Our clinics fit people who have lost a hand below the elbow. We need a battery-powered prosthetic hand and forearm that copies the wearer's sound arm, so that it passes for an arm at work and at table. We own the arms, lend them and pay for repairs. A worn finger, motor or battery must therefore be changed in the clinic with hand tools.

The wearer commands the hand with the muscles of the residual limb and should feel when it grips. It must keep its hold if the power fails, and a finger forced open must give before it breaks. Wearers want to change their nails without tools. The hand meets dust, sweat and kitchen splashes, but is not immersed.

Each arm follows two scans. For the first wearer the sound arm measures 338 mm from the forearm's open end to the middle fingertip, 60 mm across the wrist and 79 mm at the open end. The residual limb with its lining fills an oval of 68 × 61 mm, 68 mm deep. Charging is by USB-C.

The maker is a small workshop for custom prostheses, with its own printers and light machine tools. It can cut gear teeth only straight across the blank, and can't make a mould for a single wearer.

| Need | Target |
|---|---|
| Arms a year | 150, no two alike |
| Mass, complete | at most 750 g |
| Load hung on the closed hand | 22 kg |
| Load lifted by each fingertip | 0.5 kg |
| Free hand, open to fully closed | at most 2 s |
| Hand turned on the forearm and locked | at least 75° each way, steps of at most 45° |
| Use on one charge | 16 h with 500 grips |
| Controls standing out of the copied shape | at most 10 mm, palm side only |
| Cost of parts and labour | at most €4,000 |

## Design

Two loads size this arm. A bag of 22 kg pulls with 22 × 9.81 = 216 N, or 54 N a finger, and that pull runs through everything between the fingers and the residual limb. A fingertip lifting 0.5 kg needs only 4.9 N, but at the end of a long finger, and the motor must supply it.

**Where the motors go**

A hand that looks right has fourteen hinges. A gearmotor on each, at 10 g, would weigh 140 g and wouldn't fit a little finger 13 mm wide. I use five motors, one a digit, each pulling one cord past all hinges of its digit. When an inner segment meets the work, the outer ones go on closing.

The motors could lie in the forearm, but the limb and battery fill it, and five cords through the wrist would twist when the hand turns. Side by side in the palm, five motors at a pitch of 12 mm take 58 mm of a palm that is at least 69 mm wide there. Only one electrical harness then crosses the wrist.

**Holding without current**

With ordinary gears, a firm grip would draw up to 3 × 1.1 + 2 × 1.3 = 5.9 A. That can empty a 1.5 Ah battery in 15 minutes, and a power failure drops the cup. So each motor turns a single-start worm with a lead angle just under 5°, which the wheel can't drive back while friction there stays above 0.08; greased and shaken, that is to be tested. The price is friction: I reckon with 42% efficiency.

The worm is case-hardened steel and its 20-tooth wheel phosphor bronze. The wheel is hobbed straight across, which is all the workshop can do, and run in on its worm. One milled aluminium carrier holds all five worms and the axle at their 9.45 mm centre distance, which a printed part wouldn't hold closely enough.

The cost aim settles the motor: a common brushed N20 gearmotor, not a small brushless drive with its own controller. Limited to 1.1 A it gives about 0.037 N m. On a cord radius of 3.2 mm that makes 0.0373 × 20 × 0.42 × 0.94 / 0.0032 ≈ 92 N. Bends in the cord's way leave an estimated 77 to 89 N for the fingers and 59 N for the thumb, whose cord runs through a curved sheath. Middle and ring finger are allowed 1.3 A, which gives them a fifth more.

With the digit straight and level, the first hinges compare like this:

| Digit | Pin to pad | Needed for 0.5 kg | Peak available |
|---|---|---|---|
| Index | 69 mm | 0.34 N m | at least 0.59 |
| Middle | 83 mm | 0.41 N m | at least 0.70 |
| Ring | 76 mm | 0.37 N m | at least 0.70 |
| Little | 49 mm | 0.24 N m | 0.44 |
| Thumb | 44 mm | 0.22 N m | 0.38 |

The tightest hinges are the second ones of middle and ring finger. They need up to 4.9 N × 50 mm = 0.25 N m. At 1.1 A they would have about 0.27, and with the knuckle bent by 90°, where friction at its eyelet takes about 15% more of the pull, only 0.27 × 0.85 = 0.23. That is why their two motors are allowed 1.3 A: it makes 0.32 N m straight and 0.28 bent. All day the motors give only 31 to 38% of their peak, so a lift may take a second and the worm then holds it.

The hanging load goes the other way through the same train. A 20 mm handle lies 18 mm from the second pin of a hooked finger, where the cord's lever is 5.9 mm. The cord bears 54 × 18 / 5.9 = 165 N; 0.8 mm braided polyethylene bears 700 N. The wheel sees 165 × 3.2 mm = 0.53 N m, and the worm a thrust of 0.53 / 0.006 = 88 N, which a thrust bearing passes to the carrier and not to the motor. Between wheel and spool a tolerance ring slips at 0.9 N m. It holds the bag, yet lets a finger be forced open before a tooth breaks. The cord isn't safe yet: to slip, it takes up to 0.9 / 0.0032 × 92 / 59 = 439 N at the thumb, and a knot can halve its 700 N. The thumb, which carries no bag, needs a weaker clutch, and the fingers, at 336 N, a stronger cord end. The position magnet sits on the spool, so its reading stays true after a slip.

**Fingers that open themselves**

The cord only pulls, so a torsion spring opens each hinge. A second cord would double the guides. A knuckle's spring gives about 12 N mm when open, against 6.7 from the heaviest finger's weight. An acetal bush in each hinge carries the spring and runs on a hardened pin, 2 mm thick and 3 mm at the thumb's base. In the hook grip a second-joint pin carries at most 54 + 165 = 219 N on two sections, or 35 MPa in shear. Alumina eyelets guide the cord where it turns sharply.

**Shells that are never the same twice**

Injection moulding loses at once: 150 arms a year would need 150 sets of moulds. Palm, finger segments, forearm and socket are printed in PA12 powder, then tumbled, and the outer ones painted. Hinge holes are printed 0.02 mm small and drilled or reamed. Two prints can disagree by nearly 0.4 mm over the 72 mm between socket screws, so the M2 holes are 2.6 mm and take up 0.6 mm. The rubber pads of the four fingers come from one mould. Nails are printed in resin and held by magnets.

**Wrist and socket**

A sixth motor could turn the wrist, but it adds mass and the wearer has another hand. An aluminium spigot turns in an acetal bush, and a sprung bolt locks it every 30° to 90° each way. The hand hangs on an acetal washer at 216 N / 434 mm² = 0.5 MPa. Stops at 92° keep the harness from being wrung and leave the last lock holes reachable.

Holding the arm on the limb is the hardest part. A suction liner moulded to the wearer is ruled out. I print the socket to the scan, with three wings that a lace and ratchet dial draw in. Each wing spans 93°, so 80 N in the lace presses with 80 × 4.87 rad = 390 N. At a friction of 0.6 that holds 234 N. But with 0.1 for the lace's own friction, the quarter turn round each post leaves 68 N of 80, and at most 200 N of hold. Six laser-cut foam pads line the socket over 36 muscle sensors, and a small vibration motor reports the grip.

The bag and the arm pull with 216 + 7 = 223 N, more than that, and the skin's friction is only assumed. So a bought cuff above the elbow takes the load when the socket slips. Its two webbing straps end in plates on flats at the palm side and the back of the forearm, each under two M2 screws, with 223 / 4 = 56 N a screw, or 223 / 2 = 112 N if a bent elbow leaves one strap slack. The straps are only 10 mm wide, so that the cuff can be turned up over the forearm, as it is drawn, and a key still reaches the screws beside them. Strap and screw heads stand out about 5 mm there. Band and straps are adjustable, as I have no measure of the upper arm.

**Supply and leads**

Two 1.5 Ah lithium cells in series give 7.4 V. They ride with the main board on a cradle that slides in with the socket as one unit. Port and button leads have service loops, so they are plugged in outside the shell. Port, button and vibration motor have unlike plugs and can't be swapped.

**Building and mending**

Digits are pinned together first and then to the palm. The drive block goes in from the palm side, followed by wheels, cap, board and cover. The wrist joins hand and forearm, and then come the socket unit, the cuff, the dial and the nails. For a motor, the clinic takes off cover, board, cap and wheels and lifts out the block. For the battery, four socket screws and the dial come off. Finger pins are pressed; the root pins of little finger and thumb, which sit in closed holes, have a small hole behind them for a punch. A new digit means tying a new cord, which is slow.

**Check against the brief**

- Copied sizes: met, 338, 60 and 79 mm as drawn.
- Muscle command: to be tested, also with the bag, which presses on the same sensors.
- Mass: to be weighed. The arm comes to about 730 g, 45 g of it the cuff, which leaves 20 g.
- 22 kg hung on the hand: to be tested. Cord, clutch and wrist carry it by the sums above if all four fingers share it; on two fingers alone the clutches would slip and drop it, at 2 × 0.53 = 1.06 N m. Stronger ones might hold until a knot in the cord breaks, so the wearer's instructions must allow at most 7 kg on each finger, which asks 0.67 N m, and 22 kg in all; the clinics have yet to agree. The socket's 200 N falls short of 216 N, plus 7 N for the arm itself, and rests on an assumed friction. The cuff above the elbow must therefore be able to take the load, and how firmly it sits on the wearer, and whether the elbow bends freely in it, needs a trial; it shows with short sleeves, which is also the clinics' to decide.
- 0.5 kg a fingertip: to be tested. By calculation each digit lifts it for a short time, straight or with the knuckle bent by 90°. Bent, the second hinges of middle and ring finger have the least to spare, with 0.23 × 1.2 = 0.28 N m against 0.25 and nearly 0.01 for spring and finger, a margin under a tenth that rests on estimated friction; if it fails, the 1.3 A must rise.
- Closing time: to be tested. The longest cord travel, about 30 mm, is 1.5 turns of the spool at 62 rpm without load, or 1.5 s. Springs and a low battery may take up to a quarter of that speed before the limit is reached; at 6 V, 1.8 s leave the springs a tenth.
- Turning and locking: met, 90° each way in steps of 30°.
- One charge: to be tested. 500 one-second grips at full current, 5.9 A, take 0.82 Ah. The rest allows the electronics less than 43 mA over 16 h, since free opening and closing take some too. At their full 150 mA a board they wouldn't last, so both controllers must sleep between grips, and the main board may wake only briefly to read the muscle sensors; the model doesn't have this yet.
- Controls: met. The dial stands out furthest, about 8 mm.
- Cost: not costed; parts and hours for 150 arms a year must be priced before release.
- Dust and splashes: to be tested. Palm cover and wrist have seals. The USB-C port and the button are splash-proof types bedded in silicone, as board and cells lie behind them. But only grease closes the cords' ways into the palm, and the finger seams are open and will need cleaning and grease. A deck keeps sweat from the cells, but the gap of about 0.4 mm round its rim still needs a seal.

The return springs are the wearing part: I estimate half a million full strokes, still to be tested. The thumb's cord has the weakest pull, because of its sheath.

No arm should go to a wearer before its cuff has been tried under the full load.

design.py (build123d, millimetres) builds the pieces and their assembly, and ends with product, the parts list, where each made piece names the folder of its shop programs. Its other words: bodies: what moves as one, the first standing still; joins: how the copies of a body hold; joints: a tree, each at 0 in the pose drawn; stops: copies that meet at the end of a range; couples: gears, screws, belts and cables; springs: their two ends; cables: drawn only; order: each copy with the way it comes from, and how far; show: about six seconds of the product at work; yearly: how many are made in a year; spec: the ratings, loads, sizes and flows of such a product; drives: what moves each axis; tools: tool points with their payload. Part 1 of 4:

FILE: design.py
import functools
import math
from bisect import bisect
from itertools import accumulate
from typing import NamedTuple

from build123d import *


# ------------------------------------------------------------------ skin
WRIST_Z, WRIST_D = 155, 60  # the ring seam
SEAM = 0.3  # between shells that move or come off
FOREARM = [(0, 79), (20, 77.5), (45, 74), (70, 68), (100, 62.5), (125, 60.4), (WRIST_Z - SEAM, WRIST_D)]  # z, diameter
FINGERS = ["Index", "Middle", "Ring", "Little"]
DIGITS = [*FINGERS, "Thumb"]
THUMB_ROOT, THUMB_RISE = (-69.5, 0, 207.5), 42  # the thumb's rows run from its end joint, rising outward
THUMB_STUB = (-64, 212)  # x and z up to which the thumb's shape belongs to the palm
TIP_DOME = 6  # length over which a fingertip closes
BLEND, FOLD = 6, 10  # fillet between the limbs of the hand; the wider one that runs round the little finger's root
# Rows: station, across from and to, back (y), palm side (y), fullness (2 is an ellipse)
ROWS = {
    "Palm": [(WRIST_Z, -30, 30, -30, 30, 2, 2), (164, -32.5, 30, -29, 30, 2.1, 2.4), (174, -38, 31.5, -27, 29.5, 2.3, 3), (187, -43, 34.5, -24, 28, 2.5, 3.4),
             (200, -46, 37.5, -21, 26, 2.7, 3.3), (214, -48, 38, -17, 24.5, 2.9, 3), (226, -46.5, 38.5, -12.5, 24, 2.9, 2.9), (237, -43, 36, -6.5, 21.5, 2.8, 2.8),
             (246, -40, 33, -1, 17.5, 2.6, 2.6), (253, -37, 32, 2, 13.5, 2.4, 2.4), (259, -36, 32, 4, 11, 2.4, 2.4), (266, -36, 32, 5.5, 11, 2.4, 2.4)],  # last: fullness of the heel
    "Index": [(196, -26, -14, -4, 10, 2), (212, -39, -19, -9, 14, 2.1), (228, -45, -23, -9, 16, 2.2), (242, -45.8, -25.5, -5.5, 16, 2.3), (253, -45.7, -26.6, -3.5, 14, 2.3),
              (265, -45.7, -27.3, -3, 14, 2.3), (278, -46.2, -28, -2.5, 13.5, 2.3), (291, -46, -29.2, -1, 13.5, 2.3), (302, -45.8, -29.3, 0, 13.3, 2.3),
              (311, -45.6, -29.6, 2, 14.5, 2.3), (317, -45, -30.3, 3.5, 15, 2.2), (326, -43.5, -32, 5.5, 14, 2.1)],
    "Middle": [(196, -10, 2, -4, 8, 2), (212, -16, 0, -11, 10, 2.1), (228, -20, 0, -11.5, 15, 2.2), (242, -20.5, -1, -7.5, 15.5, 2.3), (253, -20, -2.2, -4, 14, 2.3),
               (264, -20, -2.9, -3, 14.5, 2.3), (275, -21.3, -3.9, -2, 15.5, 2.3), (287, -23.2, -5, 0, 16.3, 2.3), (302, -23.2, -6.3, 4, 19, 2.3),
               (313, -23.2, -6.8, 7.5, 21.5, 2.3), (323, -23.6, -7, 13, 27, 2.3), (329, -23, -8, 16, 29, 2.2), (338, -21.5, -9.5, 19.5, 29, 2.1)],
    "Ring": [(196, 4, 14, -4, 8, 2), (212, 3, 17, -9, 10, 2.1), (228, 1, 19, -9, 16, 2.2), (242, 1, 18.6, -6, 16, 2.3), (253, 1.8, 18.3, -3, 14.5, 2.3),
             (263, 2.4, 18.3, 0, 17, 2.3), (275, 2.6, 19.5, 4, 20.3, 2.3), (285, 3.9, 19.8, 8, 24, 2.3), (297, 5.2, 20, 13.5, 28.5, 2.3),
             (307, 6.2, 21, 18.5, 33.5, 2.3), (315, 7.2, 20.4, 24.5, 39, 2.2), (325, 7.5, 18.5, 31.5, 42, 2.1)],
    "Little": [(196, 16, 26, 0, 12, 2), (220, 21, 37, 1, 22, 2.1), (233, 23.5, 39.5, 6.5, 25, 2.3), (243, 24.5, 40, 10.5, 25.5, 2.3), (252, 25.4, 40.4, 13.5, 28, 2.3),
               (261, 26.1, 40.3, 16, 29.5, 2.3), (270, 26.7, 40.2, 17.5, 30, 2.3), (278, 27, 40.3, 18.3, 30, 2.3), (287, 27.3, 40, 19.5, 30.5, 2.2), (297, 29, 38, 21, 29, 2.1)],
    "Thumb": [(-66, -4, 12, -8, 12, 2), (-58, -8.5, 19, -7, 21, 2), (-47, -9.8, 22, 1, 30, 2), (-34, -10.7, 21, 9.5, 34, 2.1), (-21, -11.6, 17, 14, 35, 2.2),
              (-11, -10.3, 12.3, 15.5, 35, 2.2), (-3, -8.3, 9.6, 16.5, 35, 2.1), (4, -8.2, 9.6, 17, 35.5, 2), (13, -9.3, 10.7, 17, 36.5, 2), (23, -7.3, 11.8, 18, 36.5, 2),
              (33, -5, 10.7, 20.5, 35.5, 2), (46, -6.5, 6.5, 22.5, 34.5, 2)],
    # z, how far the thumb's and the little finger's edge curl to the palm side, how steeply the sections rise over the thumb
    "Arch": [(WRIST_Z, 0, 0, 0), (162, 3, 0, 0.02), (175, 13, 0.5, 0.15), (190, 18, 2, 0.45), (205, 16, 4.5, 0.6), (220, 9, 8, 0.5), (235, 3, 13, 0.3),
             (246, 0, 15, 0.1), (256, 0, 16, 0), (266, 0, 18, 0)]}
# Tendons, and the valleys that run down from the webs: (x, z) at each end, half width, height
RELIEF = [((-34, 232), (-14, 182), 4, 0.6), ((-10, 234), (-1, 182), 4, 1.1), ((13, 230), (11, 186), 4, 1.1), ((30, 226), (17, 186), 4, 0.8),
          ((-24, 249), (-19, 220), 4.5, -1.6), ((0, 254), (7, 208), 4, -1.8), ((24, 244), (22, 212), 4, -1), ((-40, 214), (-30, 190), 7, 1)]
KNUCKLE_MOUNDS = [(-34, 232, 8, 9, 2.6), (-11, 234, 8.5, 8.5, 3.2), (13, 231, 7.5, 9, 3), (31, 228, 6, 7.5, 2.2)]  # x, z, half width, half length, height
# The line in which the palm ends between the fingers, from the index to the little finger: x, y, z
WEB_LINE = [(-36, 6, 253), (-23.3, 6.5, 255), (-11, 7, 256), (0, 7.5, 256.5), (11, 7.5, 252), (22, 13, 241.5), (31, 21, 236.5)]
WEB_ROOT, WEB_ROUND, WEB_SLIT = 226, 9, 0.5  # level at which the knuckles part; rounding of the webs; half width of the face along their crest
ULNAR_SHARE = 0.6  # of a section's points lie on the little finger's side
# Nails: length, width, how far the middle lies from the tip
NAILS = {"Index": (11, 10.5, 5.2), "Middle": (13.5, 11, 6.2), "Ring": (12, 10, 5), "Little": (10, 9, 5), "Thumb": (15, 13, 7.2)}
NAIL_SEAT, NAIL_PROUD = {**dict.fromkeys(FINGERS, 2.4), "Thumb": 3.6}, 0.35
MAGNET_D, MAGNET_T, MAGNET_AT, MAGNET_DOWEL = 5, 2, 1.3, 1  # the nail's magnet stands into the fingertip, so that a brush can't slide it off
# Grip pads: length, width, crown height, radius across, radius along, how far the middle lies from the tip
FINGER_PAD, THUMB_PAD = (12, 8.4, 2.8, 5.5, 10, 6), (26, 11, 3.2, 8, 55, 15.5)
PAD_PROUD = {**dict.fromkeys(DIGITS, 0.4), "Little": 1.1}
THUMB_NAIL_ROLL, THUMB_PAD_ROLL = 36, 62  # about the thumb, from the palm side toward the fingers

# ------------------------------------------------------------------ hinges
KNUCKLE_Y, KNUCKLE_Z = 5.2, 252  # index, middle and ring finger turn on one pin
KNUCKLE_BAYS = [(-50, -23.1), (-23.5, 0.2), (-0.2, 18), (25, 50)]  # x between which the palm gives way to each finger
SHORT_PIN, MEDIUM_PIN, LONG_PIN, THUMB_PIN_L, KNUCKLE_PIN = 12, 14, 16, 22, 62
# The tendon's way over a hinge, along the digit and toward the palm side: its eye in the tongue, and the height at which it leaves the fork. The lever of the
# open knuckle is 7.5, of the middle joint 3.5 and of the end joint 2: less than in proportion to their arms, so a loaded finger closes from its knuckle
KNUCKLE_WAY, LITTLE_WAY, MIDDLE_WAY, THUMB_WAYS = ((9.5, 6.6), 8.4), ((6.3, 5), 6.6), ((5, 3.6), 3.3), [((10, 6), 7), ((5.6, 5.6), 5.6)]
DEEP_WAY = ((10.1, 5.9), 9)  # the middle finger's knuckle has the same levers, with its eye deeper under the skin
END_WAY, END_SIDE = ((9.2, -1.2), 1.3), -1.6  # at a finger's end joint it lies beside the spring in a groove of the bush, which turns with it, and its eye is the anchor pin
# For each finger from base to tip: z of the pin, radius of cheeks and tongue, way of the tendon, length of the pin
FINGER_HINGES = {"Index": [(KNUCKLE_Z, 11, KNUCKLE_WAY, LONG_PIN), (280, 8.8, MIDDLE_WAY, LONG_PIN), (303, 7.2, END_WAY, MEDIUM_PIN)],
                 "Middle": [(KNUCKLE_Z, 11.8, DEEP_WAY, LONG_PIN), (288, 9, MIDDLE_WAY, LONG_PIN), (314, 7.2, END_WAY, MEDIUM_PIN)],
                 "Ring": [(KNUCKLE_Z, 10.8, KNUCKLE_WAY, LONG_PIN), (277.5, 8.6, MIDDLE_WAY, LONG_PIN), (306.5, 7.1, END_WAY, MEDIUM_PIN)],
                 "Little": [(244, 8.4, LITTLE_WAY, MEDIUM_PIN), (261, 7.4, MIDDLE_WAY, MEDIUM_PIN), (277.5, 6.5, END_WAY, SHORT_PIN)]}
THUMB_HINGES = [(11.8, THUMB_WAYS[0], THUMB_PIN_L, 9.6), (10, THUMB_WAYS[1], LONG_PIN, 10)]  # last: radius of the cheeks
THUMB_PIN, THUMB_LEAN, THUMB_ROLL = (-51.5, 23, 192), 14, 54  # base pin, its lean from z; roll of the end joint about the thumb
THUMB_TILT = 8  # the base pin leans to the palm side, so that the thumb swings in on the wrist's side of a can
THUMB_CHEEKS = (-20, 30)  # reach of the base fork along its pin
TONGUE_W, THUMB_TONGUE_W = 7.4, 14.4
TONGUE_DOT = 0.7  # radius of the groove round each tongue's tail
PIN_D, THUMB_PIN_D, PIN_LEAD_IN, PIN_CHAMFER, KNOCK_OUT = 2, 3, 0.3, 0.2, 1.3
DRILL_STOCK = 0.02  # holes are printed this much small and drilled or reamed to size
PIN_KNURL = 2  # so much of the end that goes in last is knurled 0.1 larger and holds the pin; it is drawn plain
# One bush goes through both ears of a tongue and is the spring's arbor; it is captive between the cheeks
BUSH_PLAY, BUSH_PRESS, BUSH_PROUD, GROOVE_D, GROOVE_W = 0.05, 0.06, 0.1, 3.2, 1.2
# Torsion springs: wire, mean diameter, turns, degrees of preload, leg, seat of the bush, width of the slot, offset along the pin. Each is stress-relieved and bears
# 1170 MPa at most when shut. With the 6 degrees gone that its play on the bush costs, a knuckle's gives 12 N mm when open; the heaviest finger asks 6.7
SPRINGS = {"Knuckle spring": (0.6, 9.5, 6, 110, 8.5, 8.2, 4.7, 0), "Return spring": (0.55, 5.5, 6, 40, 5, 4.4, 4.4, 0), "Tip spring": (0.5, 5.8, 5, 35, 5, 4.4, 4.6, 0.6)}
COIL_GAP, COIL_ROOM, LEG_HOLE = 0.05, 0.9, 1.2  # the slot's roof lands on the fork's ledge when the hinge is open
CORD_D, CORD_WAY, MOUTH_L, MOUTH_R = 0.8, 1.4, 1.5, 2.5  # the tendon's way leaves each fork through a flared mouth
EYELET_BORE, EYELET_D, EYELET_L, EYELET_HEAD, EYELET_HEAD_T, EYELET_PLAY = 1, 2, 4, 3, 0.5, 0.2  # the tendon turns up to 90 degrees here
EYELET_DROP = 4.6  # a knuckle's eyelet drops in between the ears so far before its seat
EYELET_BOSS = 5.4  # the thumb's first eyelet lies along the pin, and this boss on the ear beds it up to its head
LITTLE_EAR_CUT = (1.5, 5.2)  # the way to the little finger's first eyelet crosses an ear of the tongue, which is cut back to this corner
# The tendon is tied round a bonded cross pin, through a slot from the palm side
ANCHOR_PIN_L, ANCHOR_HOLE, KNOT_W, KNOT_ROOM, THUMB_ANCHOR = 10, 2.05, 2.4, 2, (14, 2.5)
LINER_D, LINER_BORE, LINER_WAY = 2.4, 1, 2.5  # the thumb's Bowden sheath
FERRULE_D, FERRULE_L, FERRULE_FLANGE, FERRULE_T, FERRULE_NOSE, FERRULE_HEADING = 3.4, 4.4, 4.6, 0.8, 1.2, (-0.76, 0.64, 0.12)
FLEX, THUMB_FLEX = 90, 80
# How far the outer hinges bend for each degree of the first, as in a pinch. They really lag at first, and close on by themselves to their whole range
# when an inner segment meets the work or its stop; one fixed ratio
SHARES = {**dict.fromkeys(FINGERS[:3], (0.55, 0.12)), "Little": (0.9, 0.4), "Thumb": (0.25,)}

# ------------------------------------------------------------------ drive block
DRIVES = ["Index", "Middle", "Thumb", "Ring", "Little"]
DRIVE_PITCH, DRIVE_X, WORM_Y, CARRIER_Z = 12, -3.6, 1, 200
WORM_X = [DRIVE_PITCH * (k - 2) for k in range(5)]  # in the carrier, whose origin is the middle worm's axis on its rear face
MODULE, TEETH, PRESSURE, BACKLASH = 0.6, 20, 20, 0.03
WORM_PITCH_D, WORM_LEAD = 6.9, math.pi * MODULE  # a lead angle under 5 degrees holds the grip without current
LEAD_ANGLE = math.degrees(math.atan(MODULE / WORM_PITCH_D))
WORM_D, WORM_ROOT_D, WORM_NECK_D, WORM_HUB_D = 7.9, WORM_PITCH_D - 2.5 * MODULE, 5.2, 7  # the crests pass the rear bearing's seat
WORM_GAP = WORM_LEAD / 2 + BACKLASH - 2.5 * MODULE * math.tan(math.radians(PRESSURE))  # width of the groove's floor
WORM_START, WORM_HUB, WORM_THREAD, WORM_END, WORM_BORE = 0.4, (3.3, 6.2), (8.2, 15), 22.8, 9.2
WORM_SHOULDER_D, WORM_BORE_D, SET_SCREW_Z, SET_SCREW_L = 6, 3.02, 4.8, 2
REAR_BEARING, THRUST_BEARING, FRONT_BEARING = (5, 8, 2.5), (3, 8, 3.5), (3, 6, 2.5)  # MR85, F3-8M, MR63: bore, outside, width
REAR_BEARING_Z, THRUST_Z, FRONT_BEARING_Z, THRUST_WASHER_T = WORM_HUB[0] - REAR_BEARING[2], 16.1, 20.1, 1.1
BOND_PLAY = 0.02  # rings this thin are bonded, since a press fit would take up their clearance
SPOOL_BORE, AXLE_D, AXLE_Y, AXLE_Z = 3, 2.96, (WORM_PITCH_D + MODULE * TEETH) / 2, 11.3
WHEEL_D, WHEEL_W, WHEEL_BORE, WHEEL_PLAY = MODULE * (TEETH + 2), 4.2, 8, 0.04
# The wheel drives its spool through a tolerance ring. That slips before a tooth or the tendon breaks, and when a fingertip is prised open with about 50 N
CLUTCH_D, CLUTCH_W, CLUTCH_STRIP, CLUTCH_WAVES, CLUTCH_SPLIT, CLUTCH_SQUEEZE, SLIP_TORQUE = 7, 3.2, 0.15, 12, 0.6, 0.04, 0.9
HUB_END, SPOOL_D, SPOOL_W, FLANGE_D, FLANGE_T, KNOT_FLANGE_T = -2.75, 5.6, 2.2, 9, 0.4, 3.2
KNOT_D, KNOT_DEPTH, KNOT_HOLE, KNOT_R = 2.8, 2.2, 1.1, 3.3  # a pocket in the spool's thick flange takes the knot, behind one turn that never unwinds
RING_MAGNET_D, RING_MAGNET_T, MAGNET_PLAY = 12, 3, 0.05
SPOOL_AT, CORD_R = WHEEL_W / 2 + FLANGE_T + SPOOL_W / 2, (SPOOL_D + CORD_D) / 2
MAGNET_SEAT = SPOOL_AT + SPOOL_W / 2
SPOOL_END = MAGNET_SEAT + KNOT_FLANGE_T
AXLE_PINCH, AXLE_PAST = 0.04, 0.2  # the axle stands so far out of its slot, for the cap to bear on, and past each end of the carrier
CARRIER_X, CARRIER_Y, CARRIER_L = (-29.4, 33.6), (-5.5, AXLE_Y + AXLE_D / 2 - AXLE_PINCH), 23
CARRIER_BEVEL = 4.5  # off the corner that lies under the little finger's edge
POCKET_X, POCKET_Z, POCKET_R = (HUB_END - 0.1, SPOOL_END + 0.1), (4, 18.6), 2.05  # the spool's ends run against the walls
WALL_Y = 3  # the walls between the spools end here, clear of the worms
CORD_X, CORD_SLOT_W, CORD_SLOT_Y = 3.4, 1.5, 6
CORD_EXIT = {"Index": 8.8, "Middle": 8.6, "Ring": 8.4, "Little": 10}  # height of each tendon at the palm's first eyelet
EYELET_GAP = 1.4  # from the carrier to that eyelet
WALL_SCREW_Z = (POCKET_Z[0] / 2, (POCKET_Z[1] + CARRIER_L) / 2)
MOUNT_SCREWS = [(x, z) for x in (-DRIVE_PITCH / 2, DRIVE_PITCH / 2) for z in WALL_SCREW_Z]
CAP_SCREWS = [(x, z) for x in (-1.5 * DRIVE_PITCH, 1.5 * DRIVE_PITCH) for z in WALL_SCREW_Z]
CAP_TAP = 6.5
# Each motor has a plate of its own with wide holes: it centres itself in its worm, and is screwed tight from behind after the set screw
PLATE_T, PLATE_HALF, PLATE_HOLES, PLATE_HOLE_D, PLATE_TAP = 1.5, [(2.6, -7), (5.6, -1), (5.6, 10.6)], [(-2.6, 8.3), (2.6, 8.3)], 2.6, 4.4
PLATE_SCREWS = [(x + dx, y) for x in WORM_X for dx, y in PLATE_HOLES]
MOTOR_W, MOTOR_H, MOTOR_GEARS, MOTOR_CAN, MOTOR_TABS = 12, 10, 9, 15, 4  # N20 gearmotor
MOTOR_SHAFT, MOTOR_FLAT, MOTOR_SHAFT_L, MOTOR_BOSS, MOTOR_SCREWS = 3, 2.5, 10, 4, 9
MOTOR_HOLES, MOTOR_SCREW_L = [(0, side * MOTOR_SCREWS / 2) for side in (-1, 1)], 3
MOTOR_RATIO, MOTOR_RPM, MOTOR_VOLTS, BATTERY_VOLTS = 30, 1000, 6, 7.4
STALL_TORQUE, STALL_AMPS, IDLE_AMPS, RATED_SHARE = 0.056, 1.6, 0.1, 0.25  # N m at the gearbox's shaft; the share of it that the motor gives all day
MOTOR_AMPS = {**dict.fromkeys(DIGITS, 1.1), "Middle": 1.3, "Ring": 1.3}  # at which each bridge limits; the longest fingers need more
WORM_EFFICIENCY, SPOOL_EFFICIENCY, CORD_FRICTION = 0.42, 0.94, 0.1
CAP_H, CAP_Z, FOIL_T = 5.5, (-3.5, CARRIER_L - 0.2), 0.3
HEAD_POCKET, HEAD_DEPTH = 5, 2.2  # in the cap, over the carrier's screws
THUMB_LINER_SEAT = 2.5
BOARD_T, BOARD_R = 1, 1
DRIVE_BOARD = [(-33.6, 0), (-27, -16), (19, -16), (19, -4), (29.4, -1), (29.4, 22.9), (-33.6, 22.9)]  # seen from its parts, x against the carrier's
DRIVE_HOLES, ENCODER_X = [(-x, z) for x, z in CAP_SCREWS], [-(x + MAGNET_SEAT + RING_MAGNET_T / 2) for x in WORM_X]
MOTOR_SOCKETS, DRIVE_HARNESS = [(x, -12.6) for x in (15.6, 9.6, 3.6, -17.6, -23.6)], (-7, -12.1)

# ------------------------------------------------------------------ palm and cover
PALM_WALL, PALM_FLOOR, ROOM_X = 3, 6, -35.5
SPLIT_Y, SPLIT_Z, SPLIT_LEAN, LEDGE_T = 14.5, 198, 8, 3.6  # the plane on which the cover lies
OPENING = [(-33.5, 223), (30.5, 223), (30.5, 197), (27, 188), (26.6, 173.5), (23, 170.5), (5, 165.5), (-9, 165.5), (-29.5, 170.5), (-33, 173.5), (-33.5, 198)]
COVER = [(-35.4, 161), (45, 161), (45, 229), (22, 229), (15, 233), (-36.8, 233)]
COVER_SCREWS, COVER_SEAT = [(-21, 229), (6, 229), (-23, 164.4), (19, 164.6)], 2
COVER_HOLE_D = 2.4  # ISO 273 medium for M2
GASKET_T, GASKET_W, REBATE_DEPTH, REBATE_W = 2.5, 1.8, 2, 2.3
PALM_PAD, PALM_PAD_AT = (38, 14, 7.5, 7.5, 120), (4, 24.6, 204)  # a rubber heel, which stops what the fingers push toward the wrist; sizes as for the grip pads
THUMB_LINER = ((-13, 13.6, 185), (-1, 0, 0))  # a point on its way, and its heading there
RIB_W, RIB_T = 20, 6
ENCODER_ROOM = (4.2, 4.2, 3.2)  # in the cover, over the outermost encoder
SEAL_AT, SEAL_TOP, SEAL_WIDTHS, SEAL_SQUEEZE = (25.2, 187.4), 30, (9, 6), 0.5  # a wedge closes the cover's notch round the thumb's liner, at this y and z

# ------------------------------------------------------------------ wrist
SPIGOT_D, SPIGOT_PLAY, SPIGOT_L, CABLE_BORE = 36, 0.16, 6, 16  # pressing the bush in takes up half of the play
WRIST_FLANGE_D, WRIST_FLANGE_T, PILOT_D, PILOT_H = 55, 3, 20, 1.5
O_RING, O_GROOVE_D, O_GROOVE_W, O_GROOVE_Z = (33.5, 1.5), 33.6, 2, 2.6
PALM_CIRCLE, SPIGOT_CIRCLE, RING_CIRCLE, RING_ANGLES = 47, 26, 50, (30, 150, 210, 330)
RING_HOLE_D = 2.8  # in the forearm, for the ring's M2.5 screws: as much play as the lock bolt has in its way
RING_D, RING_BORE, RING_T, WASHER_BORE, WASHER_DEPTH = 55, 38, 7, 43.5, 0.8
WRIST_BUSH_PRESS, WRIST_BUSH_FLANGE, WRIST_BUSH_T, WRIST_BUSH_L = 0.08, 44, 1, 6
WASHER_OD, WASHER_ID, WASHER_T, END_PLAY = WASHER_BORE + WRIST_BUSH_PRESS, 36, 1, 0.1  # the hand hangs on this washer, which is pressed into the ring
RETAINER_D, RETAINER_T, RETAINER_HUB = 43, 2.5, 34.6
SLEEVE_BORE, SLEEVE_PRESS, SLEEVE_PLAY, SLEEVE_FLANGE, SLEEVE_T = 13.5, 0.06, 0.1, 18, 1  # the harness's plug passes through
STOP_D, STOP_HOLE, STOP_L, STOP_R, WRIST_TURN = 3, 2.98, 10, 14.5, 90
WRIST_STOP = WRIST_TURN + 2  # the stops lie past the last lock holes, so that the bolt finds these
SPIGOT_Z = WRIST_Z - WRIST_FLANGE_T - SPIGOT_L
RING_Z = WRIST_Z - WRIST_FLANGE_T - WRIST_BUSH_T - RING_T
WASHER_Z = RING_Z + WASHER_DEPTH - WASHER_T
RETAINER_Z = WASHER_Z - END_PLAY - RETAINER_T
# A sprung bolt on the palm side locks the wrist every 30 degrees; its slider draws it back
LOCK_R, LOCK_STEP, LOCK_GUIDE, LOCK_HOLE, LOCK_BITE, LOCK_TRAVEL = 24.8, 30, 3, 3.1, 2.2, 2.7
BOLT_NOSE_D, BOLT_D, BOLT_BODY, BOLT_WAY, BOLT_SCREW_Z = 2.96, 4, 9, 4.3, -4.5  # from the shoulder, which stops on the ring
BOLT_NOSE = RING_T + WRIST_BUSH_T + LOCK_BITE
LOCK_SPRING_WIRE, LOCK_SPRING_D, LOCK_SPRING_COILS, LOCK_SPRING_FREE, LOCK_SPRING_L = 0.35, 3.6, 8, 12, 8  # 1.9 N locked, 3.2 N drawn back
SLIDER, SLIDER_Y, SLIDER_STEM, SLIDER_RIBS = (8, 11, 2.6), 28.3, 4, (-4.3, -3, 3, 4.3)

# ------------------------------------------------------------------ inside the forearm
SHELL_WALL, BULKHEAD_Z, BULKHEAD_T, BULKHEAD_BORE = 2, 135.7, 5, 14.5
PANEL_Z, PANEL_TURN, PANEL_OUT, PANEL_IN, PANEL_PAD = 126, 30, 28.4, 25.6, 17.5  # button and port sit on the palm side
BUTTON_D, BUTTON_HEAD, BUTTON_HEAD_H, BUTTON_CAP, BUTTON_DEPTH, BUTTON_TRAVEL = 12, 14, 1.5, 9, 18, 1.5
BUTTON_THREAD, BUTTON_TABS, BUTTON_TAB_L, BUTTON_NUT_AT = 12, 2.5, 5, 2
USB_MOUTH, USB_BODY, USB_FLANGE, USB_DEPTH, USB_TABS = (8.4, 2.6), (11, 5.2), (14, 8), 11, 2  # USB-C receptacle; the flange leaves 13 x 7 for the plug
CELL_T, CELL_W, CELL_L, CELL_BOARD, CELL_Z = 8, 34, 47, 4.5, 77
TAPE_W, TAPE_L, TAPE_T = 25, 40, 0.5
SPINE_Y, CRADLE_WALL, CRADLE_DEPTH, CRADLE_PLAY = -2.4, 1.6, 14, 0.6
CRADLE_SCREWS, CRADLE_EAR, CRADLE_NOTCH, POST_D = [(-22.5, -6), (22.5, -6)], 2.5, 32, 6  # the cradle stands on the socket, and they go in as one
CRADLE_Z = CELL_Z - CRADLE_WALL - CRADLE_PLAY
CRADLE_PEGS, PEG_D, PEG_L = [(-22, -2), (22, -2)], 3.6, 3  # these steady its top in the bulkhead
MAIN_BOARD, MAIN_BOARD_Y, MAIN_BOARD_Z, MAIN_SCREWS = (49, 42), 2, 99, (43, 36)
CELL_SOCKETS, BUZZER_SOCKET, BUTTON_SOCKET = [(11.5, -16.3), (-11.5, -16.3)], (-3.6, -17.6), (2.6, -17.6)
MAIN_HARNESS, PORT_SOCKET = (-3.8, 17.1), (-14.5, 17.6)
STRIP_SOCKETS = [(x, y) for x in (-21.3, 21.3) for y in (-10, 0, 10)]
MOTOR_LEAD_D, CELL_LEAD_D, THIN_LEAD_D, HARNESS_D = 0.8, 1.4, 0.8, 3.2
# Board sockets: width, depth, height, how far the plug stands out
SH_SIDE, SH_UPRIGHT, PICO_LOCK_6, PICO_LOCK_2 = (4, 4.3, 2.9, 2), (8, 2.9, 4.3, 2), (12.8, 6.1, 2, 1.2), (8, 7.6, 2, 1.2)
ACH_2, SH_SIDE_3 = (4.2, 4.3, 1.4, 0.8), (5, 4.3, 2.9, 2)
SH_PITCH, ACH_PITCH = 1, 1.2

# ------------------------------------------------------------------ socket
# It is printed to the scan of each wearer's limb, and has no standard size. These rows, laid out like the hand's, are one wearer's, with room for the liner
LIMB = [(0, -33.8, 33.8, -30.4, 30.2, 2), (16, -33.2, 33, -29.8, 29.6, 2), (32, -31.6, 32, -28.2, 28.6, 2.1), (46, -29.6, 30.6, -26.4, 27, 2.1), (68, -27, 28, -24, 24, 2)]
LIMB_DOME, SOCKET_WALL, BRIM, BRIM_L = 22, 2.4, 1.8, 6  # the brim flares by so much over this length
SOCKET_Z, SOCKET_FLANGE_D, SOCKET_FLANGE_T, SOCKET_CIRCLE, SOCKET_ANGLES, SOCKET_BOSS = 0.3, 76.4, 4, 72.2, (77, 103, 257, 283), (5.2, 10.7)
SOCKET_HOLE_D, SOCKET_NOTCH_W = 2.6, 4.5  # ISO 273 coarse for M2, and as much play round the heads; the flange's rim centres the socket
DECK_Z, DECK_D, DECK_T, DECK_NOTCH = 68.4, 63.2, 2, 6  # steadies the socket's end in the shell and keeps sweat from the cells; its notches are stopped with silicone
# Three wings hang by their necks between three ribs, and a lace draws them in by up to 3 mm. 80 N in the lace presses them on with 390 N in all;
# at a friction of 0.6 between liner and skin that holds 230 N, and drawn in behind the muscles they also lock by their shape
WINGS, WING_HALF, WING_GAP, WING_Z, WING_SLIT = (60, 180, 300), 46.5, 4.5, (6.3, 44.5), 2  # azimuths; half width and gap to the ribs in degrees
WINDOW, WINDOW_TURN = (9, 13), 27  # one to each side of a neck; a strip's plug passes out through it
VENT_D, VENT_TURN, VENT_Z, FLANGE_VENT, FLANGE_VENT_CIRCLE, FLANGE_VENT_ANGLES = 5, 8, (10.5, 23, 30, 37), (7, 2), 71.2, (60, 90, 120, 240, 270, 300)
LACE_D, LACE_Z, LACE_HOLE, LACE_EYE, LACE_EYES = 0.8, 16, 1.4, (4.4, 4, 2.3), (55, 90, 140, 220, 270, 305)
POST_APART, POST_SHANK, POST_HEAD, POST_H, POST_HEAD_T = 10.6, 3.6, 5.2, 1.4, 1  # the lace turns up the dial's rib round two posts, so many degrees apart
DIAL_TURN, DIAL_Z, DIAL_SEAT, DIAL_D, DIAL_H, DIAL_FLOOR, DIAL_PEGS, DIAL_PEG = 120, 58, 30.6, 20, 6.5, 4, 13, (2.5, 1.5)  # on the palm side, under the button
DIAL_PEG_PLAY = 0.3  # in the socket's printed holes
KNOB_D, KNOB_H, KNOB_BORE, KNOB_FLUTES = 23, 5, 9, 18
STRIPS, STRIP_W, STRIP_L, STRIP_T, STRIP_START, SENSORS, SENSOR_D, SENSOR_T = 6, 7.5, 36, 0.3, 7.5, 6, 5, 0.5
LAND, LINER_PAD = 0.4, (35, 14, 1.5)  # each strip lies flush in a flat land, under a pad of closed-cell foam
STRIP_LEAD_D, STRIP_PLUGS, STRIP_RUNS, STRIP_RUN_R = 1.4, (2, 0, 3, 4, 5, 1), (36, 42, 142, 144, 146, 398), 27.8  # for each strip: its socket, and the azimuth at which its lead reaches that
BUZZER_D, BUZZER_T, BUZZER_Z = 10, 2.7, 69.2
# A cuff above the elbow takes the hanging load if the socket slips. Its straps end in plates on flats of the forearm, over the bosses for the socket's screws
CUFF_Y, CUFF_Z, CUFF_FLAT, CUFF_PLATE, CUFF_STRAP_W, CUFF_BAND, CUFF_BAND_Z = 40, 12, 11, (25, 1.5), 10, (85, 89, 50), 71  # band: inside, outside, height

# Screws by thread: clearance hole, tap drill, insert length
CLEAR, TAP_DRILL, INSERT_L = {1.6: 1.8, 2: 2.2, 2.5: 2.7, 3: 3.4}, {1.6: 1.25, 2: 1.6, 2.5: 2.05, 3: 2.5}, {2: 3, 2.5: 4}
SUNK_HEAD = {1.6: 3, 2: 4.48, 2.5: 5.6, 3: 6.72}
CHAMFER, SUNK = 0.3, 0.1  # SUNK: a countersunk head lies so far under the face
UP, DOWN = (Align.CENTER, Align.CENTER, Align.MIN), (Align.CENTER, Align.CENTER, Align.MAX)
FAR = 90


# ================================================================== the skin
def between(rows, at):
    """The row at any station, on curves that pass through the given rows and never overshoot them."""
    at = min(max(at, rows[0][0]), rows[-1][0])
    k = min(bisect([r[0] for r in rows], at), len(rows) - 1) - 1
    rate = lambda i: [(b - a) / (rows[i + 1][0] - rows[i][0]) for a, b in zip(rows[i], rows[i + 1])]
    slope = lambda i: [2 * p * q / (p + q) if p * q > 0 else 0 for p, q in zip(rate(max(i - 1, 0)), rate(min(i, len(rows) - 2)))]
    h = rows[k + 1][0] - rows[k][0]
    t = (at - rows[k][0]) / h
    return [(1 + 2 * t) * (1 - t) ** 2 * a + t * (1 - t) ** 2 * h * p + t * t * (3 - 2 * t) * b + t * t * (t - 1) * h * q
            for a, b, p, q in zip(rows[k], rows[k + 1], slope(k), slope(k + 1))]


@functools.cache
def whole_row(name, at):
    return between(WEB_LINE if name == "Web" else ROWS[name], at)


def row_at(name, at):
    k = math.floor(at)
    return [a + (b - a) * (at - k) for a, b in zip(whole_row(name, k), whole_row(name, k + 1))]


def outside(row, p, q):
    """How far a point lies outside the rounded section of a row."""
    _, p0, p1, q0, q1, *full = row
    p, q = p - (p0 + p1) / 2, q - (q0 + q1) / 2
    n = full[-1] if p > 0 and q > 0 else full[0]
    size = (abs(2 * p / (p1 - p0)) ** n + abs(2 * q / (q1 - q0)) ** n) ** (1 / n) + 1e-9
    rise = math.hypot(*(abs(2 * v / w / size) ** (n - 1) * 2 / w for v, w in ((p, p1 - p0), (q, q1 - q0))))
    return (size - 1) / (rise + 1e-9)


def blend(a, b, size):
    """The nearer of two skins, with a fillet where they meet."""
    return min(a, b) - max(size - abs(a - b), 0) ** 3 / (6 * size ** 2)


def outside_palm(x, y, z):
    _, radial, ulnar, _ = row_at("Arch", z)
    return outside(row_at("Palm", z), x, y - radial * (max(-5 - x, 0) / 40) ** 2 - ulnar * (max(x - 8, 0) / 30) ** 2)


def outside_hand(x, y, z):
    """Palm, ball of the thumb and the fingers' roots, filleted together, with the knuckles and tendons on the back."""
    dx, dz, rise = x - THUMB_ROOT[0], z - THUMB_ROOT[2], math.radians(THUMB_RISE)
    along, across = dz * math.sin(rise) - dx * math.cos(rise), dx * math.sin(rise) + dz * math.cos(rise)
    ball = math.hypot(max(outside(row_at("Thumb", along), across, y) + BLEND, 0), max(ROWS["Thumb"][0][0] + 10 - along, 0)) - BLEND
    stub = blend(x - THUMB_STUB[0] + 3, THUMB_STUB[1] - z + 0.3 * (x - THUMB_STUB[0] - 7), 10)
    d = blend(-blend(-outside_palm(x, y, z), row_at("Web", x)[2] - z, WEB_ROUND), -blend(-ball, stub, BLEND), BLEND)
    for name in FINGERS:
        if z > ROWS[name][0][0] and ROWS[name][3][1] - 16 < x < ROWS[name][3][2] + 16:
            pin, cheek = FINGER_HINGES[name][0][:2]
            d = blend(d, -blend(-outside(row_at(name, z), x, y), pin + cheek + 4 - z, BLEND), FOLD if name == "Little" else BLEND)
    relief = sum(high * math.exp(-(((x - x0) / half) ** 2 + ((z - z0) / long) ** 2) ** 1.2) for x0, z0, half, long, high in KNUCKLE_MOUNDS)
    for (x0, z0), (x1, z1), half, high in RELIEF:
        t = (z - z0) / (z1 - z0)
        relief += high * math.exp(-((x - x0 - t * (x1 - x0)) / half) ** 2 - (2 * t - 1) ** 4)
    return d - relief / (1 + math.exp((y - row_at("Web", x)[1] + 3) / 2))


def onto(skin, x, y, z):
    """The nearest point of a skin."""
    d = skin(x, y, z)
    slope = [(beside - d) / 0.1 for beside in (skin(x + 0.1, y, z), skin(x, y + 0.1, z), skin(x, y, z + 0.1))]
    return Vector(x, y, z) - Vector(slope) * (d / math.hypot(*slope) ** 2)


def traced(skin, place, u, v, done):
    """The line in which a skin crosses the sheet place(u, v), from near u, v on."""
    way = []
    while len(way) < 20 or not done(way):
        d = skin(*place(u, v))
        du, dv = (skin(*place(u + 0.1, v)) - d) / 0.1, (skin(*place(u, v + 0.1)) - d) / 0.1
        slope = math.hypot(du, dv)
        u, v = u - d * du / slope ** 2, v - d * dv / slope ** 2
        way.append(place(u, v))
        u, v = u + 0.7 * dv / slope, v - 0.7 * du / slope
    return way


def point_at(way, run, s):
    i = min(bisect(run, s), len(run) - 1) - 1
    return Vector([a + (b - a) * (s - run[i]) / (run[i + 1] - run[i]) for a, b in zip(way[i], way[i + 1])])


def hand_section(skin, level, count, rise=0.0):
    """Points round the hand at one level, from the middle of the palm side."""
    middle = -11
    place = lambda x, y: (x, y, level + rise * 6 * math.log1p(math.exp((-32 - x) / 6)))
    way = traced(skin, place, middle, next(y / 10 for y in range(80, 400) if skin(*place(middle, y / 10)) > 0), lambda way: math.dist(way[-1], way[0]) < 1.1)
    way += way[:1]
    run = [0, *accumulate(math.dist(a, b) for a, b in zip(way, way[1:]))]
    back = next(r + (s - r) * (a[0] - middle) / (a[0] - b[0]) for r, s, a, b in zip(run, run[1:], way, way[1:]) if a[0] > middle >= b[0])
    marks = [(ULNAR_SHARE - 1, back - run[-1]), (0, 0), (ULNAR_SHARE, back), (1, run[-1]), (1 + ULNAR_SHARE, run[-1] + back)]
    return [point_at(way, run, between(marks, k / count)[1]) for k in range(count)]


def web_sections(root, count):
    """Sections that close from this one onto the crest, which runs over the fingers' roots and through the webs; there the back and the palm side face each other, point for point."""
    way = traced(outside_hand, lambda x, z: (x, row_at("Web", x)[1], z), WEB_LINE[0][0] - 3, KNUCKLE_Z + 15, lambda way: way[-1][0] > WEB_LINE[-1][0] + 3)
    run = [0, *accumulate(math.hypot(b[0] - a[0], 0.8 * (b[2] - a[2])) for a, b in zip(way, way[1:]))]
    across = [(p.X + root[round(ULNAR_SHARE * len(root)) - k].X) / 2 for k, p in enumerate(root)]
    marks = [(min(across), 0), *[(x, min(zip(way, run), key=lambda pair: abs(pair[0][0] - x))[1]) for x, _, _ in WEB_LINE[1:-1]], (max(across), run[-1])]
    crest = [onto(outside_hand, *point_at(way, run, between(marks, x)[1]) + Vector(0, WEB_SLIT * math.tanh(after - before), 0)) for before, x, after in ringed(across)]
    shoulders = [Vector(p.X, q.Y + 0.7 * (p.Y - row_at("Web", p.X)[1]), (p.Z + 3 * q.Z) / 4) for p, q in zip(root, crest)]
    return [[p * (1 - t) ** 2 + s * 2 * t * (1 - t) + q * t ** 2 for p, s, q in zip(root, shoulders, crest)] for t in (k / count for k in range(1, count + 1))]


def ringed(section):
    """Each point between its neighbours."""
    return zip(section[-1:] + section, section, section[1:] + section[:1])


def skinned(sections, tolerance):
    return Face.make_surface_from_array_of_points([row + row[:1] for row in sections], tol=tolerance, min_deg=3, max_deg=3)


def faired(sections, tolerance):
    """A smooth solid through closed sections, with flat ends."""
    side = skinned(sections, tolerance)
    return Solid(Shell([side, *(Face(Wire([edge])) for edge in side.edges() if edge.is_closed)])).fix()


def eased(sections, first, settle=Vector):
    """Each point drawn toward its four neighbours, from the first section on."""
    beyond = [p * 2 - low for low, p in zip(*sections[-2:])]
    return sections[:first] + [[settle(*(low + high + before + after + p * 2) / 6) for low, (before, p, after), high in zip(below, ringed(row), above)]
                               for below, row, above in zip(sections[first - 1:], sections[first:], [*sections[first + 1:], beyond])]


def palm_sections():
    """From the wrist to the crest, eased along the skin until they lie evenly."""
    sections = [hand_section(outside_hand, z, 180, row_at("Arch", z)[3]) for z in (WRIST_Z + (WEB_ROOT - WRIST_Z) * k / 30 for k in range(31))]
    sections += web_sections(sections[-1], 24)
    for first in [24] * 8 + [1] * 2:
        sections = eased(sections, first, functools.partial(onto, outside_hand))
    return eased(eased(sections, 1), 31)


@functools.cache
def palm_skin():
    """The hand from the wrist to just past the knuckles; a narrow band closes it along the crest."""
    sections = palm_sections()
    side = skinned(sections, 0.1)
    wrist, crest = side.edges().filter_by(lambda edge: edge.is_closed).sort_by(Axis.Z)
    marks = [0, *(crest.param_at_point(crest.closest_points(point)[0]) for point in sections[-1][9::9]), 1]
    stretches = [crest.trim(start, end) for start, end in zip(marks, marks[1:])]
    facing = [(k, (round(ULNAR_SHARE * len(stretches)) - 1 - k) % len(stretches)) for k in range(len(stretches))]
    band = [Face.make_surface_from_curves(stretches[a], stretches[b].reversed(reconstruct=True)) for a, b in facing if a < b]
    return Solid(Shell([side, Face(Wire([wrist])), *band])).fix()


@functools.cache
def palm_room():
    return faired([hand_section(lambda x, y, z: outside_palm(x, y, z) + PALM_WALL, z, 60) for z in range(WRIST_Z + 3, 232, 6)], 0.1)


def digit_point(name, station, turn=None):
    """A point on a digit's skin, turn degrees round from the palm side; without a turn, on its centre line."""
    _, p0, p1, q0, q1, n = between(ROWS[name], station)
    p, q = (p0 + p1) / 2, (q0 + q1) / 2
    if turn is not None:
        a, b = math.sin(math.radians(turn)), math.cos(math.radians(turn))
        dome = math.sqrt(1 - max((station - ROWS[name][-1][0]) / TIP_DOME + 1, 0) ** 2)
        reach = dome / 2 / (abs(a) ** n + abs(b) ** n) ** (1 / n)
        p, q = p + (p1 - p0) * a * reach, q + (q1 - q0) * b * reach
    if name == "Thumb":
        return Vector(THUMB_ROOT) + Vector(p, q, station).rotate(Axis.Y, THUMB_RISE - 90)
    return Vector(p, q, station)


@functools.cache
def digit_skin(name):
    """A finger or the thumb, from behind its first hinge to its domed tip."""
    start, end = -44 if name == "Thumb" else FINGER_HINGES[name][0][0] - 16, ROWS[name][-1][0] - TIP_DOME
    count = round((end - start) / 2)
    stations = [start + (end - start) * k / count for k in range(count)] + [end + TIP_DOME * math.sin(math.radians(a)) for a in (0, 16, 31, 45, 57, 68, 77, 85)]
    return faired([[digit_point(name, s, 15 * k) for k in range(24)] for s in stations], 0.03)


def seat_frame(name, back, half, turn, depth):
    """A flat seat under a digit's skin, square to it, so far back from the tip; z points out and x to the tip."""
    station = ROWS[name][-1][0] - back
    along = (digit_point(name, station + half, turn) - digit_point(name, station - half, turn)).normalized()
    out = (digit_point(name, station, turn + 5) - digit_point(name, station, turn - 5)).cross(along).normalized() * -1
    return Plane(digit_point(name, station, turn) - out * depth, x_dir=along, z_dir=out)


def pad_sizes(name):
    return THUMB_PAD if name == "Thumb" else FINGER_PAD


NAIL_FRAMES = {name: seat_frame(name, NAILS[name][2], NAILS[name][2] - 1, 180 + THUMB_NAIL_ROLL * (name == "Thumb"), NAIL_SEAT[name]) for name in DIGITS}
PAD_FRAMES = {name: seat_frame(name, pad_sizes(name)[5], 0.42 * pad_sizes(name)[0], THUMB_PAD_ROLL * (name == "Thumb"), pad_sizes(name)[2] - PAD_PROUD[name]) for name in DIGITS}


# ================================================================== digits
class Spring(NamedTuple):
    wire: float
    coil: float
    turns: int
    preload: float
    leg: float
    seat: float
    slot: float
    offset: float

    def half(self):
        """From the coil's middle to each leg."""
        return self.turns * (self.wire + COIL_GAP) / 2

    def room(self):
        return self.coil / 2 + COIL_ROOM


class Hinge(NamedTuple):
    """frame: origin on the pin, x toward the tip, y to the palm side, so that closing turns about z."""
    digit: str
    link: str
    frame: Plane
    r: float
    way: tuple
    pin: float
    cheek: float
    tongue: float = TONGUE_W
    pin_d: float = PIN_D

    def at(self, x, y, z=0):
        return self.frame.from_local_coords((x, y, z))

    def entry(self):
        """The side from which the pin goes in."""
        return -1 if (self.digit, self.link) == ("Little", "base") else 1

    def is_end(self):
        """A finger's end joint."""
        return self.way is END_WAY

    def spring_name(self):
        return "Tip spring" if self.is_end() else "Return spring" if self.way in (MIDDLE_WAY, LITTLE_WAY) else "Knuckle spring"

    def spring(self):
        return Spring(*SPRINGS[self.spring_name()])

    def bush_name(self):
        return "Thumb bush" if self.tongue == THUMB_TONGUE_W else {"Tip spring": "Tip bush", "Return spring": "Bush", "Knuckle spring": "Knuckle bush"}[self.spring_name()]

    def fairlead(self):
        """Where the tendon leaves the fork; in the palm that is an eyelet, whose whole head lies behind the tongue."""
        height, head = self.way[1], EYELET_HEAD * (self.link == "base")
        return self.at(-math.sqrt((self.r + SEAM) ** 2 - (height - head) ** 2), height, END_SIDE * self.is_end())

    def eye(self):
        """Where it enters the tongue."""
        return self.at(*self.way[0], END_SIDE * self.is_end())

    def lever(self, angle):
        """The tendon's, with the hinge closed so far."""
        eye, fairlead = (self.frame.to_local_coords(point) for point in (self.eye(), self.fairlead()))
        eye = eye.rotate(Axis.Z, angle)
        return max(eye.cross(fairlead).Z / (eye - fairlead).length, ((GROOVE_D if self.is_end() else self.pin_d) + CORD_D) / 2)

    def cord(self, angle):
        """Cord that closing by this angle takes."""
        return math.radians(angle) * sum(self.lever(angle * (k + 0.5) / 10) for k in range(10)) / 10

def digit_hinges(name):
    if name == "Thumb":
        out = Vector(-1, 0, 0).rotate(Axis.Y, THUMB_LEAN)
        base = Plane(THUMB_PIN, x_dir=out, z_dir=Vector(0, 0, -1).rotate(Axis.X, -THUMB_TILT).rotate(Axis.Y, THUMB_LEAN))
        along = Vector(-1, 0, 0).rotate(Axis.Y, THUMB_RISE)
        end = Plane(digit_point(name, 0), x_dir=along, z_dir=along.cross(Vector(0, 1, 0).rotate(Axis((0, 0, 0), along), -THUMB_ROLL)))
        return [Hinge(name, "base", base, *THUMB_HINGES[0], THUMB_TONGUE_W, THUMB_PIN_D), Hinge(name, "tip", end, *THUMB_HINGES[1])]
    hinges = []
    for link, (z, *sizes) in zip(("base", "middle", "tip"), FINGER_HINGES[name]):
        centre, along = digit_point(name, z), digit_point(name, z + 6) - digit_point(name, z - 6)
        frame = Plane((centre.X, KNUCKLE_Y if z == KNUCKLE_Z else centre.Y, z), x_dir=(0, along.Y, along.Z), z_dir=(-1, 0, 0))
        hinges.append(Hinge(name, link, frame, *sizes, sizes[0]))
    return hinges


CHAINS = {name: digit_hinges(name) for name in DIGITS}
HINGES = [hinge for name in DIGITS for hinge in CHAINS[name]]
KNUCKLES = [CHAINS[name][0] for name in FINGERS[:3]]
EYED = [hinge for hinge in HINGES if not hinge.is_end()]


def anchor_frame(name):
    """On the middle of the anchor pin; z points to the side from which it goes in."""
    hinge = CHAINS[name][-1]
    if name == "Thumb":
        return Plane(hinge.at(*THUMB_ANCHOR), x_dir=hinge.frame.x_dir, z_dir=hinge.frame.z_dir)
    return Plane(hinge.at(*END_WAY[0], (KNOT_W - hinge.spring().slot) / 2), x_dir=hinge.frame.x_dir, z_dir=-hinge.frame.z_dir)


def cord_end(hinge):
    """Where the tendon's way through a segment ends."""
    beyond = CHAINS[hinge.digit][CHAINS[hinge.digit].index(hinge) + 1:]
    return beyond[0].fairlead() if beyond else anchor_frame(hinge.digit).origin


def eyelet_frame(hinge):
    """z runs along the tendon, into the segment."""
    return Plane(hinge.eye(), z_dir=cord_end(hinge) - hinge.eye())


def rod(start, end, d, past=0.0):
    way = (Vector(end) - Vector(start)).normalized()
    return Solid.make_cylinder(d / 2, (Vector(end) - Vector(start)).length + 2 * past, Plane(Vector(start) - way * past, z_dir=way))


def eyelet_seat(clear):
    """With a clear way of this length before its head."""
    head, shank = EYELET_HEAD + 2 * EYELET_PLAY, EYELET_D + EYELET_PLAY
    return turned([(0, -clear), (head, -clear), (head, EYELET_HEAD_T), (shank, EYELET_HEAD_T), (shank, EYELET_L + SEAM), (0, EYELET_L + SEAM)])


def cord_way(length):
    """Along z, with a flared mouth at its far end."""
    flare = CORD_WAY / 2 + MOUTH_R - math.sqrt(MOUTH_R ** 2 - MOUTH_L ** 2)
    with BuildPart() as way:
        with BuildSketch(Plane.XZ):
            with BuildLine():
                mouth = TangentArc((CORD_WAY / 2, length - MOUTH_L), (flare, length), tangent=(0, 1))
                Polyline(mouth @ 1, (flare, length + 2), (0, length + 2), (0, 0), (CORD_WAY / 2, 0), mouth @ 0)
            make_face()
        revolve(axis=Axis.Z)
    return way.part


def notch_gap(hinge):
    """Between the faces of the notch when the hinge is shut. The thumb's base has none: it stops there, opposite the fingers, and its end joint closes on."""
    return 0 if hinge.tongue == THUMB_TONGUE_W else SEAM


def fork_room(hinge, sides=(-25, 25), far=FAR, back=20):
    """What the inner piece gives up: all beyond its round cheeks, a notch on the palm side to bend into, and the slot for the tongue."""
    r, spring, gap = hinge.r, hinge.spring(), notch_gap(hinge)
    reach = r if gap else r + 3
    with BuildPart() as room:
        with BuildSketch(Plane.XY.offset(sides[0])):
            Polygon((-gap / 2, 0), (-SEAM / 2, -back), (far, -back - far), (far, far), (-reach, far), (-reach, reach - gap), align=None)
            Circle(hinge.cheek, mode=Mode.SUBTRACT)
        extrude(amount=sides[1] - sides[0])
        Cylinder(r + SEAM, hinge.tongue + 2 * SEAM, rotation=(0, 0, 20))
        with Locations((SEAM - spring.room(), -spring.room(), 0)):  # ledge that stops the open hinge
            Box(r, spring.room() + min(hinge.way[1] - 1.8, spring.room() - 1), spring.slot - 2 * SEAM, align=(Align.MAX, Align.MIN, Align.CENTER), mode=Mode.SUBTRACT)
        with Locations((0, -(spring.coil + spring.wire) / 2, spring.offset - spring.half() + LEG_HOLE / 2)):  # groove for the spring's inner leg
            Box(spring.leg + 0.4, spring.wire + 0.3, spring.slot / 2 + spring.offset - spring.half() + LEG_HOLE / 2, align=(Align.MAX, Align.MIN, Align.MAX))
    return room.part


def tongue_room(hinge):
    """What the outer piece gives up: all behind its round tongue, room for the cheeks, the spring and the bush."""
    r, half, spring, gap, (eye_x, eye_y) = hinge.r, hinge.tongue / 2, hinge.spring(), notch_gap(hinge), hinge.way[0]
    behind = [(gap / 2, 0), (r + 3, r + 3 - gap), (r + 3, 45), (-FAR, 45), (-FAR, -45), (SEAM / 2, -45)]
    with BuildPart() as room:
        with BuildSketch():
            Polygon(*behind, align=None)
            Circle(r, mode=Mode.SUBTRACT)
        extrude(amount=half, both=True)
        with BuildSketch(Plane.XY.offset(half), Plane.XY.offset(-half - 45)):
            Polygon(*behind, align=None)
            Circle(hinge.cheek + SEAM)
        extrude(amount=45)
        Cylinder((spring.seat - DRILL_STOCK) / 2, hinge.tongue)
        with Locations((spring.room(), -spring.room(), 0), *[(max(eye_x, spring.room()), eye_y - EYELET_HEAD / 2 - SEAM, 0)] * (not hinge.is_end())):
            Box(2 * r, 2 * r, spring.slot, align=(Align.MAX, Align.MIN, Align.CENTER))
        with Locations(Location((0, (LEG_HOLE - spring.wire - spring.coil) / 2, spring.offset + spring.half() - 0.1), (0, 90, 0))):
            Cylinder(LEG_HOLE / 2, spring.leg + 0.6, align=UP)
        with BuildSketch(Plane.XZ.rotated((0, 0, 222))):
            with Locations((r, 0)):
                Circle(TONGUE_DOT)
        revolve(axis=Axis.Z, revolution_arc=43)
    return room.part


def nail_outline(name, play=0.0):
    length, width, _ = NAILS[name]
    with BuildSketch() as outline:
        RectangleRounded(length + 2 * play, width + 2 * play, (0.48 if name == "Thumb" else 0.44) * width + play)
    return outline.sketch


def link_shell(name, k):
    """One segment of a digit, about the pin on which it turns."""
    hinge, outer = CHAINS[name][k], CHAINS[name][k + 1:k + 2]
    local, into, r = hinge.frame.to_local_coords, hinge.frame.location.inverse(), hinge.r
    with BuildPart() as link:
        add(into * digit_skin(name))
        add(tongue_room(hinge), mode=Mode.SUBTRACT)
        if hinge.tongue == THUMB_TONGUE_W:
            with Locations(into * eyelet_frame(hinge).offset(EYELET_HEAD_T).location):
                Cylinder(EYELET_BOSS / 2, hinge.spring().slot / 2, align=UP)
        if not hinge.is_end():
            add(into * eyelet_frame(hinge).location * eyelet_seat(EYELET_DROP + 1 if hinge in KNUCKLES else 2 * r), mode=Mode.SUBTRACT)
        if hinge.way is LITTLE_WAY:
            with Locations(LITTLE_EAR_CUT):
                Box(2 * r, r, r, align=(Align.MAX, Align.MIN, Align.MIN), mode=Mode.SUBTRACT)
        if outer:
            fork = outer[0]
            add(into * fork.frame.location * fork_room(fork), mode=Mode.SUBTRACT)
            add(rod(local(fork.at(0, 0, -15)), local(fork.at(0, 0, 15)), PIN_D - DRILL_STOCK), mode=Mode.SUBTRACT)
            add(into * eyelet_frame(hinge).location * cord_way((fork.fairlead() - hinge.eye()).length), mode=Mode.SUBTRACT)
        else:
            anchor = local(anchor_frame(name).origin)
            with BuildSketch(Plane(into * NAIL_FRAMES[name].location)):
                add(nail_outline(name, 0.2))
            extrude(amount=6, mode=Mode.SUBTRACT)
            with Locations(into * NAIL_FRAMES[name].location * Pos(MAGNET_AT, 0, 0)):
                Cylinder(MAGNET_D / 2 + 0.05, MAGNET_T + MAGNET_DOWEL, align=DOWN, mode=Mode.SUBTRACT)
            with BuildSketch(Plane(into * PAD_FRAMES[name].location)):
                SlotOverall(*(size + 0.2 for size in pad_sizes(name)[:2]))
            extrude(amount=5, mode=Mode.SUBTRACT)
            start = hinge.way[0][0] + EYELET_L - 0.5 if name == "Thumb" else 0
            with BuildSketch(Plane.XY.offset(anchor.Z)):  # slot in which the tendon is tied
                with Locations((anchor.X, anchor.Y)):
                    Circle(KNOT_ROOM)
                Polygon((start, anchor.Y - KNOT_ROOM), (anchor.X, anchor.Y - KNOT_ROOM), (anchor.X + KNOT_ROOM, anchor.Y), (anchor.X - KNOT_ROOM, r + 3), (start, r + 3), align=None)
            extrude(amount=KNOT_W / 2, both=True, mode=Mode.SUBTRACT)
            with Locations(into * anchor_frame(name).offset(r).location):
                add(drilled(ANCHOR_HOLE - DRILL_STOCK, r + ANCHOR_PIN_L / 2), mode=Mode.SUBTRACT)
    return link.part


def nail_shell(name):
    with BuildPart() as nail:
        add(Pos(0, 0, NAIL_PROUD) * NAIL_FRAMES[name].location.inverse() * digit_skin(name))
        extrude(nail_outline(name), amount=6, mode=Mode.INTERSECT)
        with Locations((MAGNET_AT, 0, 0)):
            Cylinder(MAGNET_D / 2 + 0.05, MAGNET_T - MAGNET_DOWEL, align=UP, mode=Mode.SUBTRACT)
    return nail.part


def grip_pad(length, width, crown, across, along, *_):
    span = math.degrees(math.asin(length / 2 / along)) + 2
    with BuildPart() as pad:
        with BuildSketch(Plane.XY.offset(crown - across)):
            with BuildLine():
                top = CenterArc((0, across - along), along, 90 - span, 2 * span)
                Polyline(top @ 1, ((top @ 1).X, 0), ((top @ 0).X, 0), top @ 0)
            make_face()
        revolve(axis=Axis((0, 0, crown - across), (1, 0, 0)), revolution_arc=180)
        with BuildSketch():
            SlotOverall(length, width)
        extrude(amount=crown + 1, mode=Mode.INTERSECT)
    return pad.part


def make_index_base():
    return link_shell("Index", 0)


def make_index_middle():
    return link_shell("Index", 1)


def make_index_tip():
    return link_shell("Index", 2)


def make_middle_base():
    return link_shell("Middle", 0)


def make_middle_middle():
    return link_shell("Middle", 1)


def make_middle_tip():
    return link_shell("Middle", 2)


def make_ring_base():
    return link_shell("Ring", 0)


def make_ring_middle():
    return link_shell("Ring", 1)


def make_ring_tip():
    return link_shell("Ring", 2)


def make_little_base():
    return link_shell("Little", 0)


def make_little_middle():
    return link_shell("Little", 1)


def make_little_tip():
    return link_shell("Little", 2)


def make_thumb_base():
    return link_shell("Thumb", 0)


def make_thumb_tip():
    return link_shell("Thumb", 1)


def make_index_nail():
    return nail_shell("Index")


def make_middle_nail():
    return nail_shell("Middle")


def make_ring_nail():
    return nail_shell("Ring")


def make_little_nail():
    return nail_shell("Little")


def make_thumb_nail():
    return nail_shell("Thumb")


def make_finger_pad():
    return grip_pad(*FINGER_PAD)


def make_thumb_pad():
    return grip_pad(*THUMB_PAD)


def hinge_pin(length, d=PIN_D):
    with BuildPart() as pin:
        Cylinder(d / 2, length, align=UP)
        chamfer(pin.edges().filter_by(GeomType.CIRCLE), PIN_CHAMFER)
    return pin.part


def make_short_pin():
    return hinge_pin(SHORT_PIN)


def make_medium_pin():
    return hinge_pin(MEDIUM_PIN)


def make_long_pin():
    return hinge_pin(LONG_PIN)


def make_thumb_pin():
    return hinge_pin(THUMB_PIN_L, THUMB_PIN_D)


def make_knuckle_pin():
    return hinge_pin(KNUCKLE_PIN)
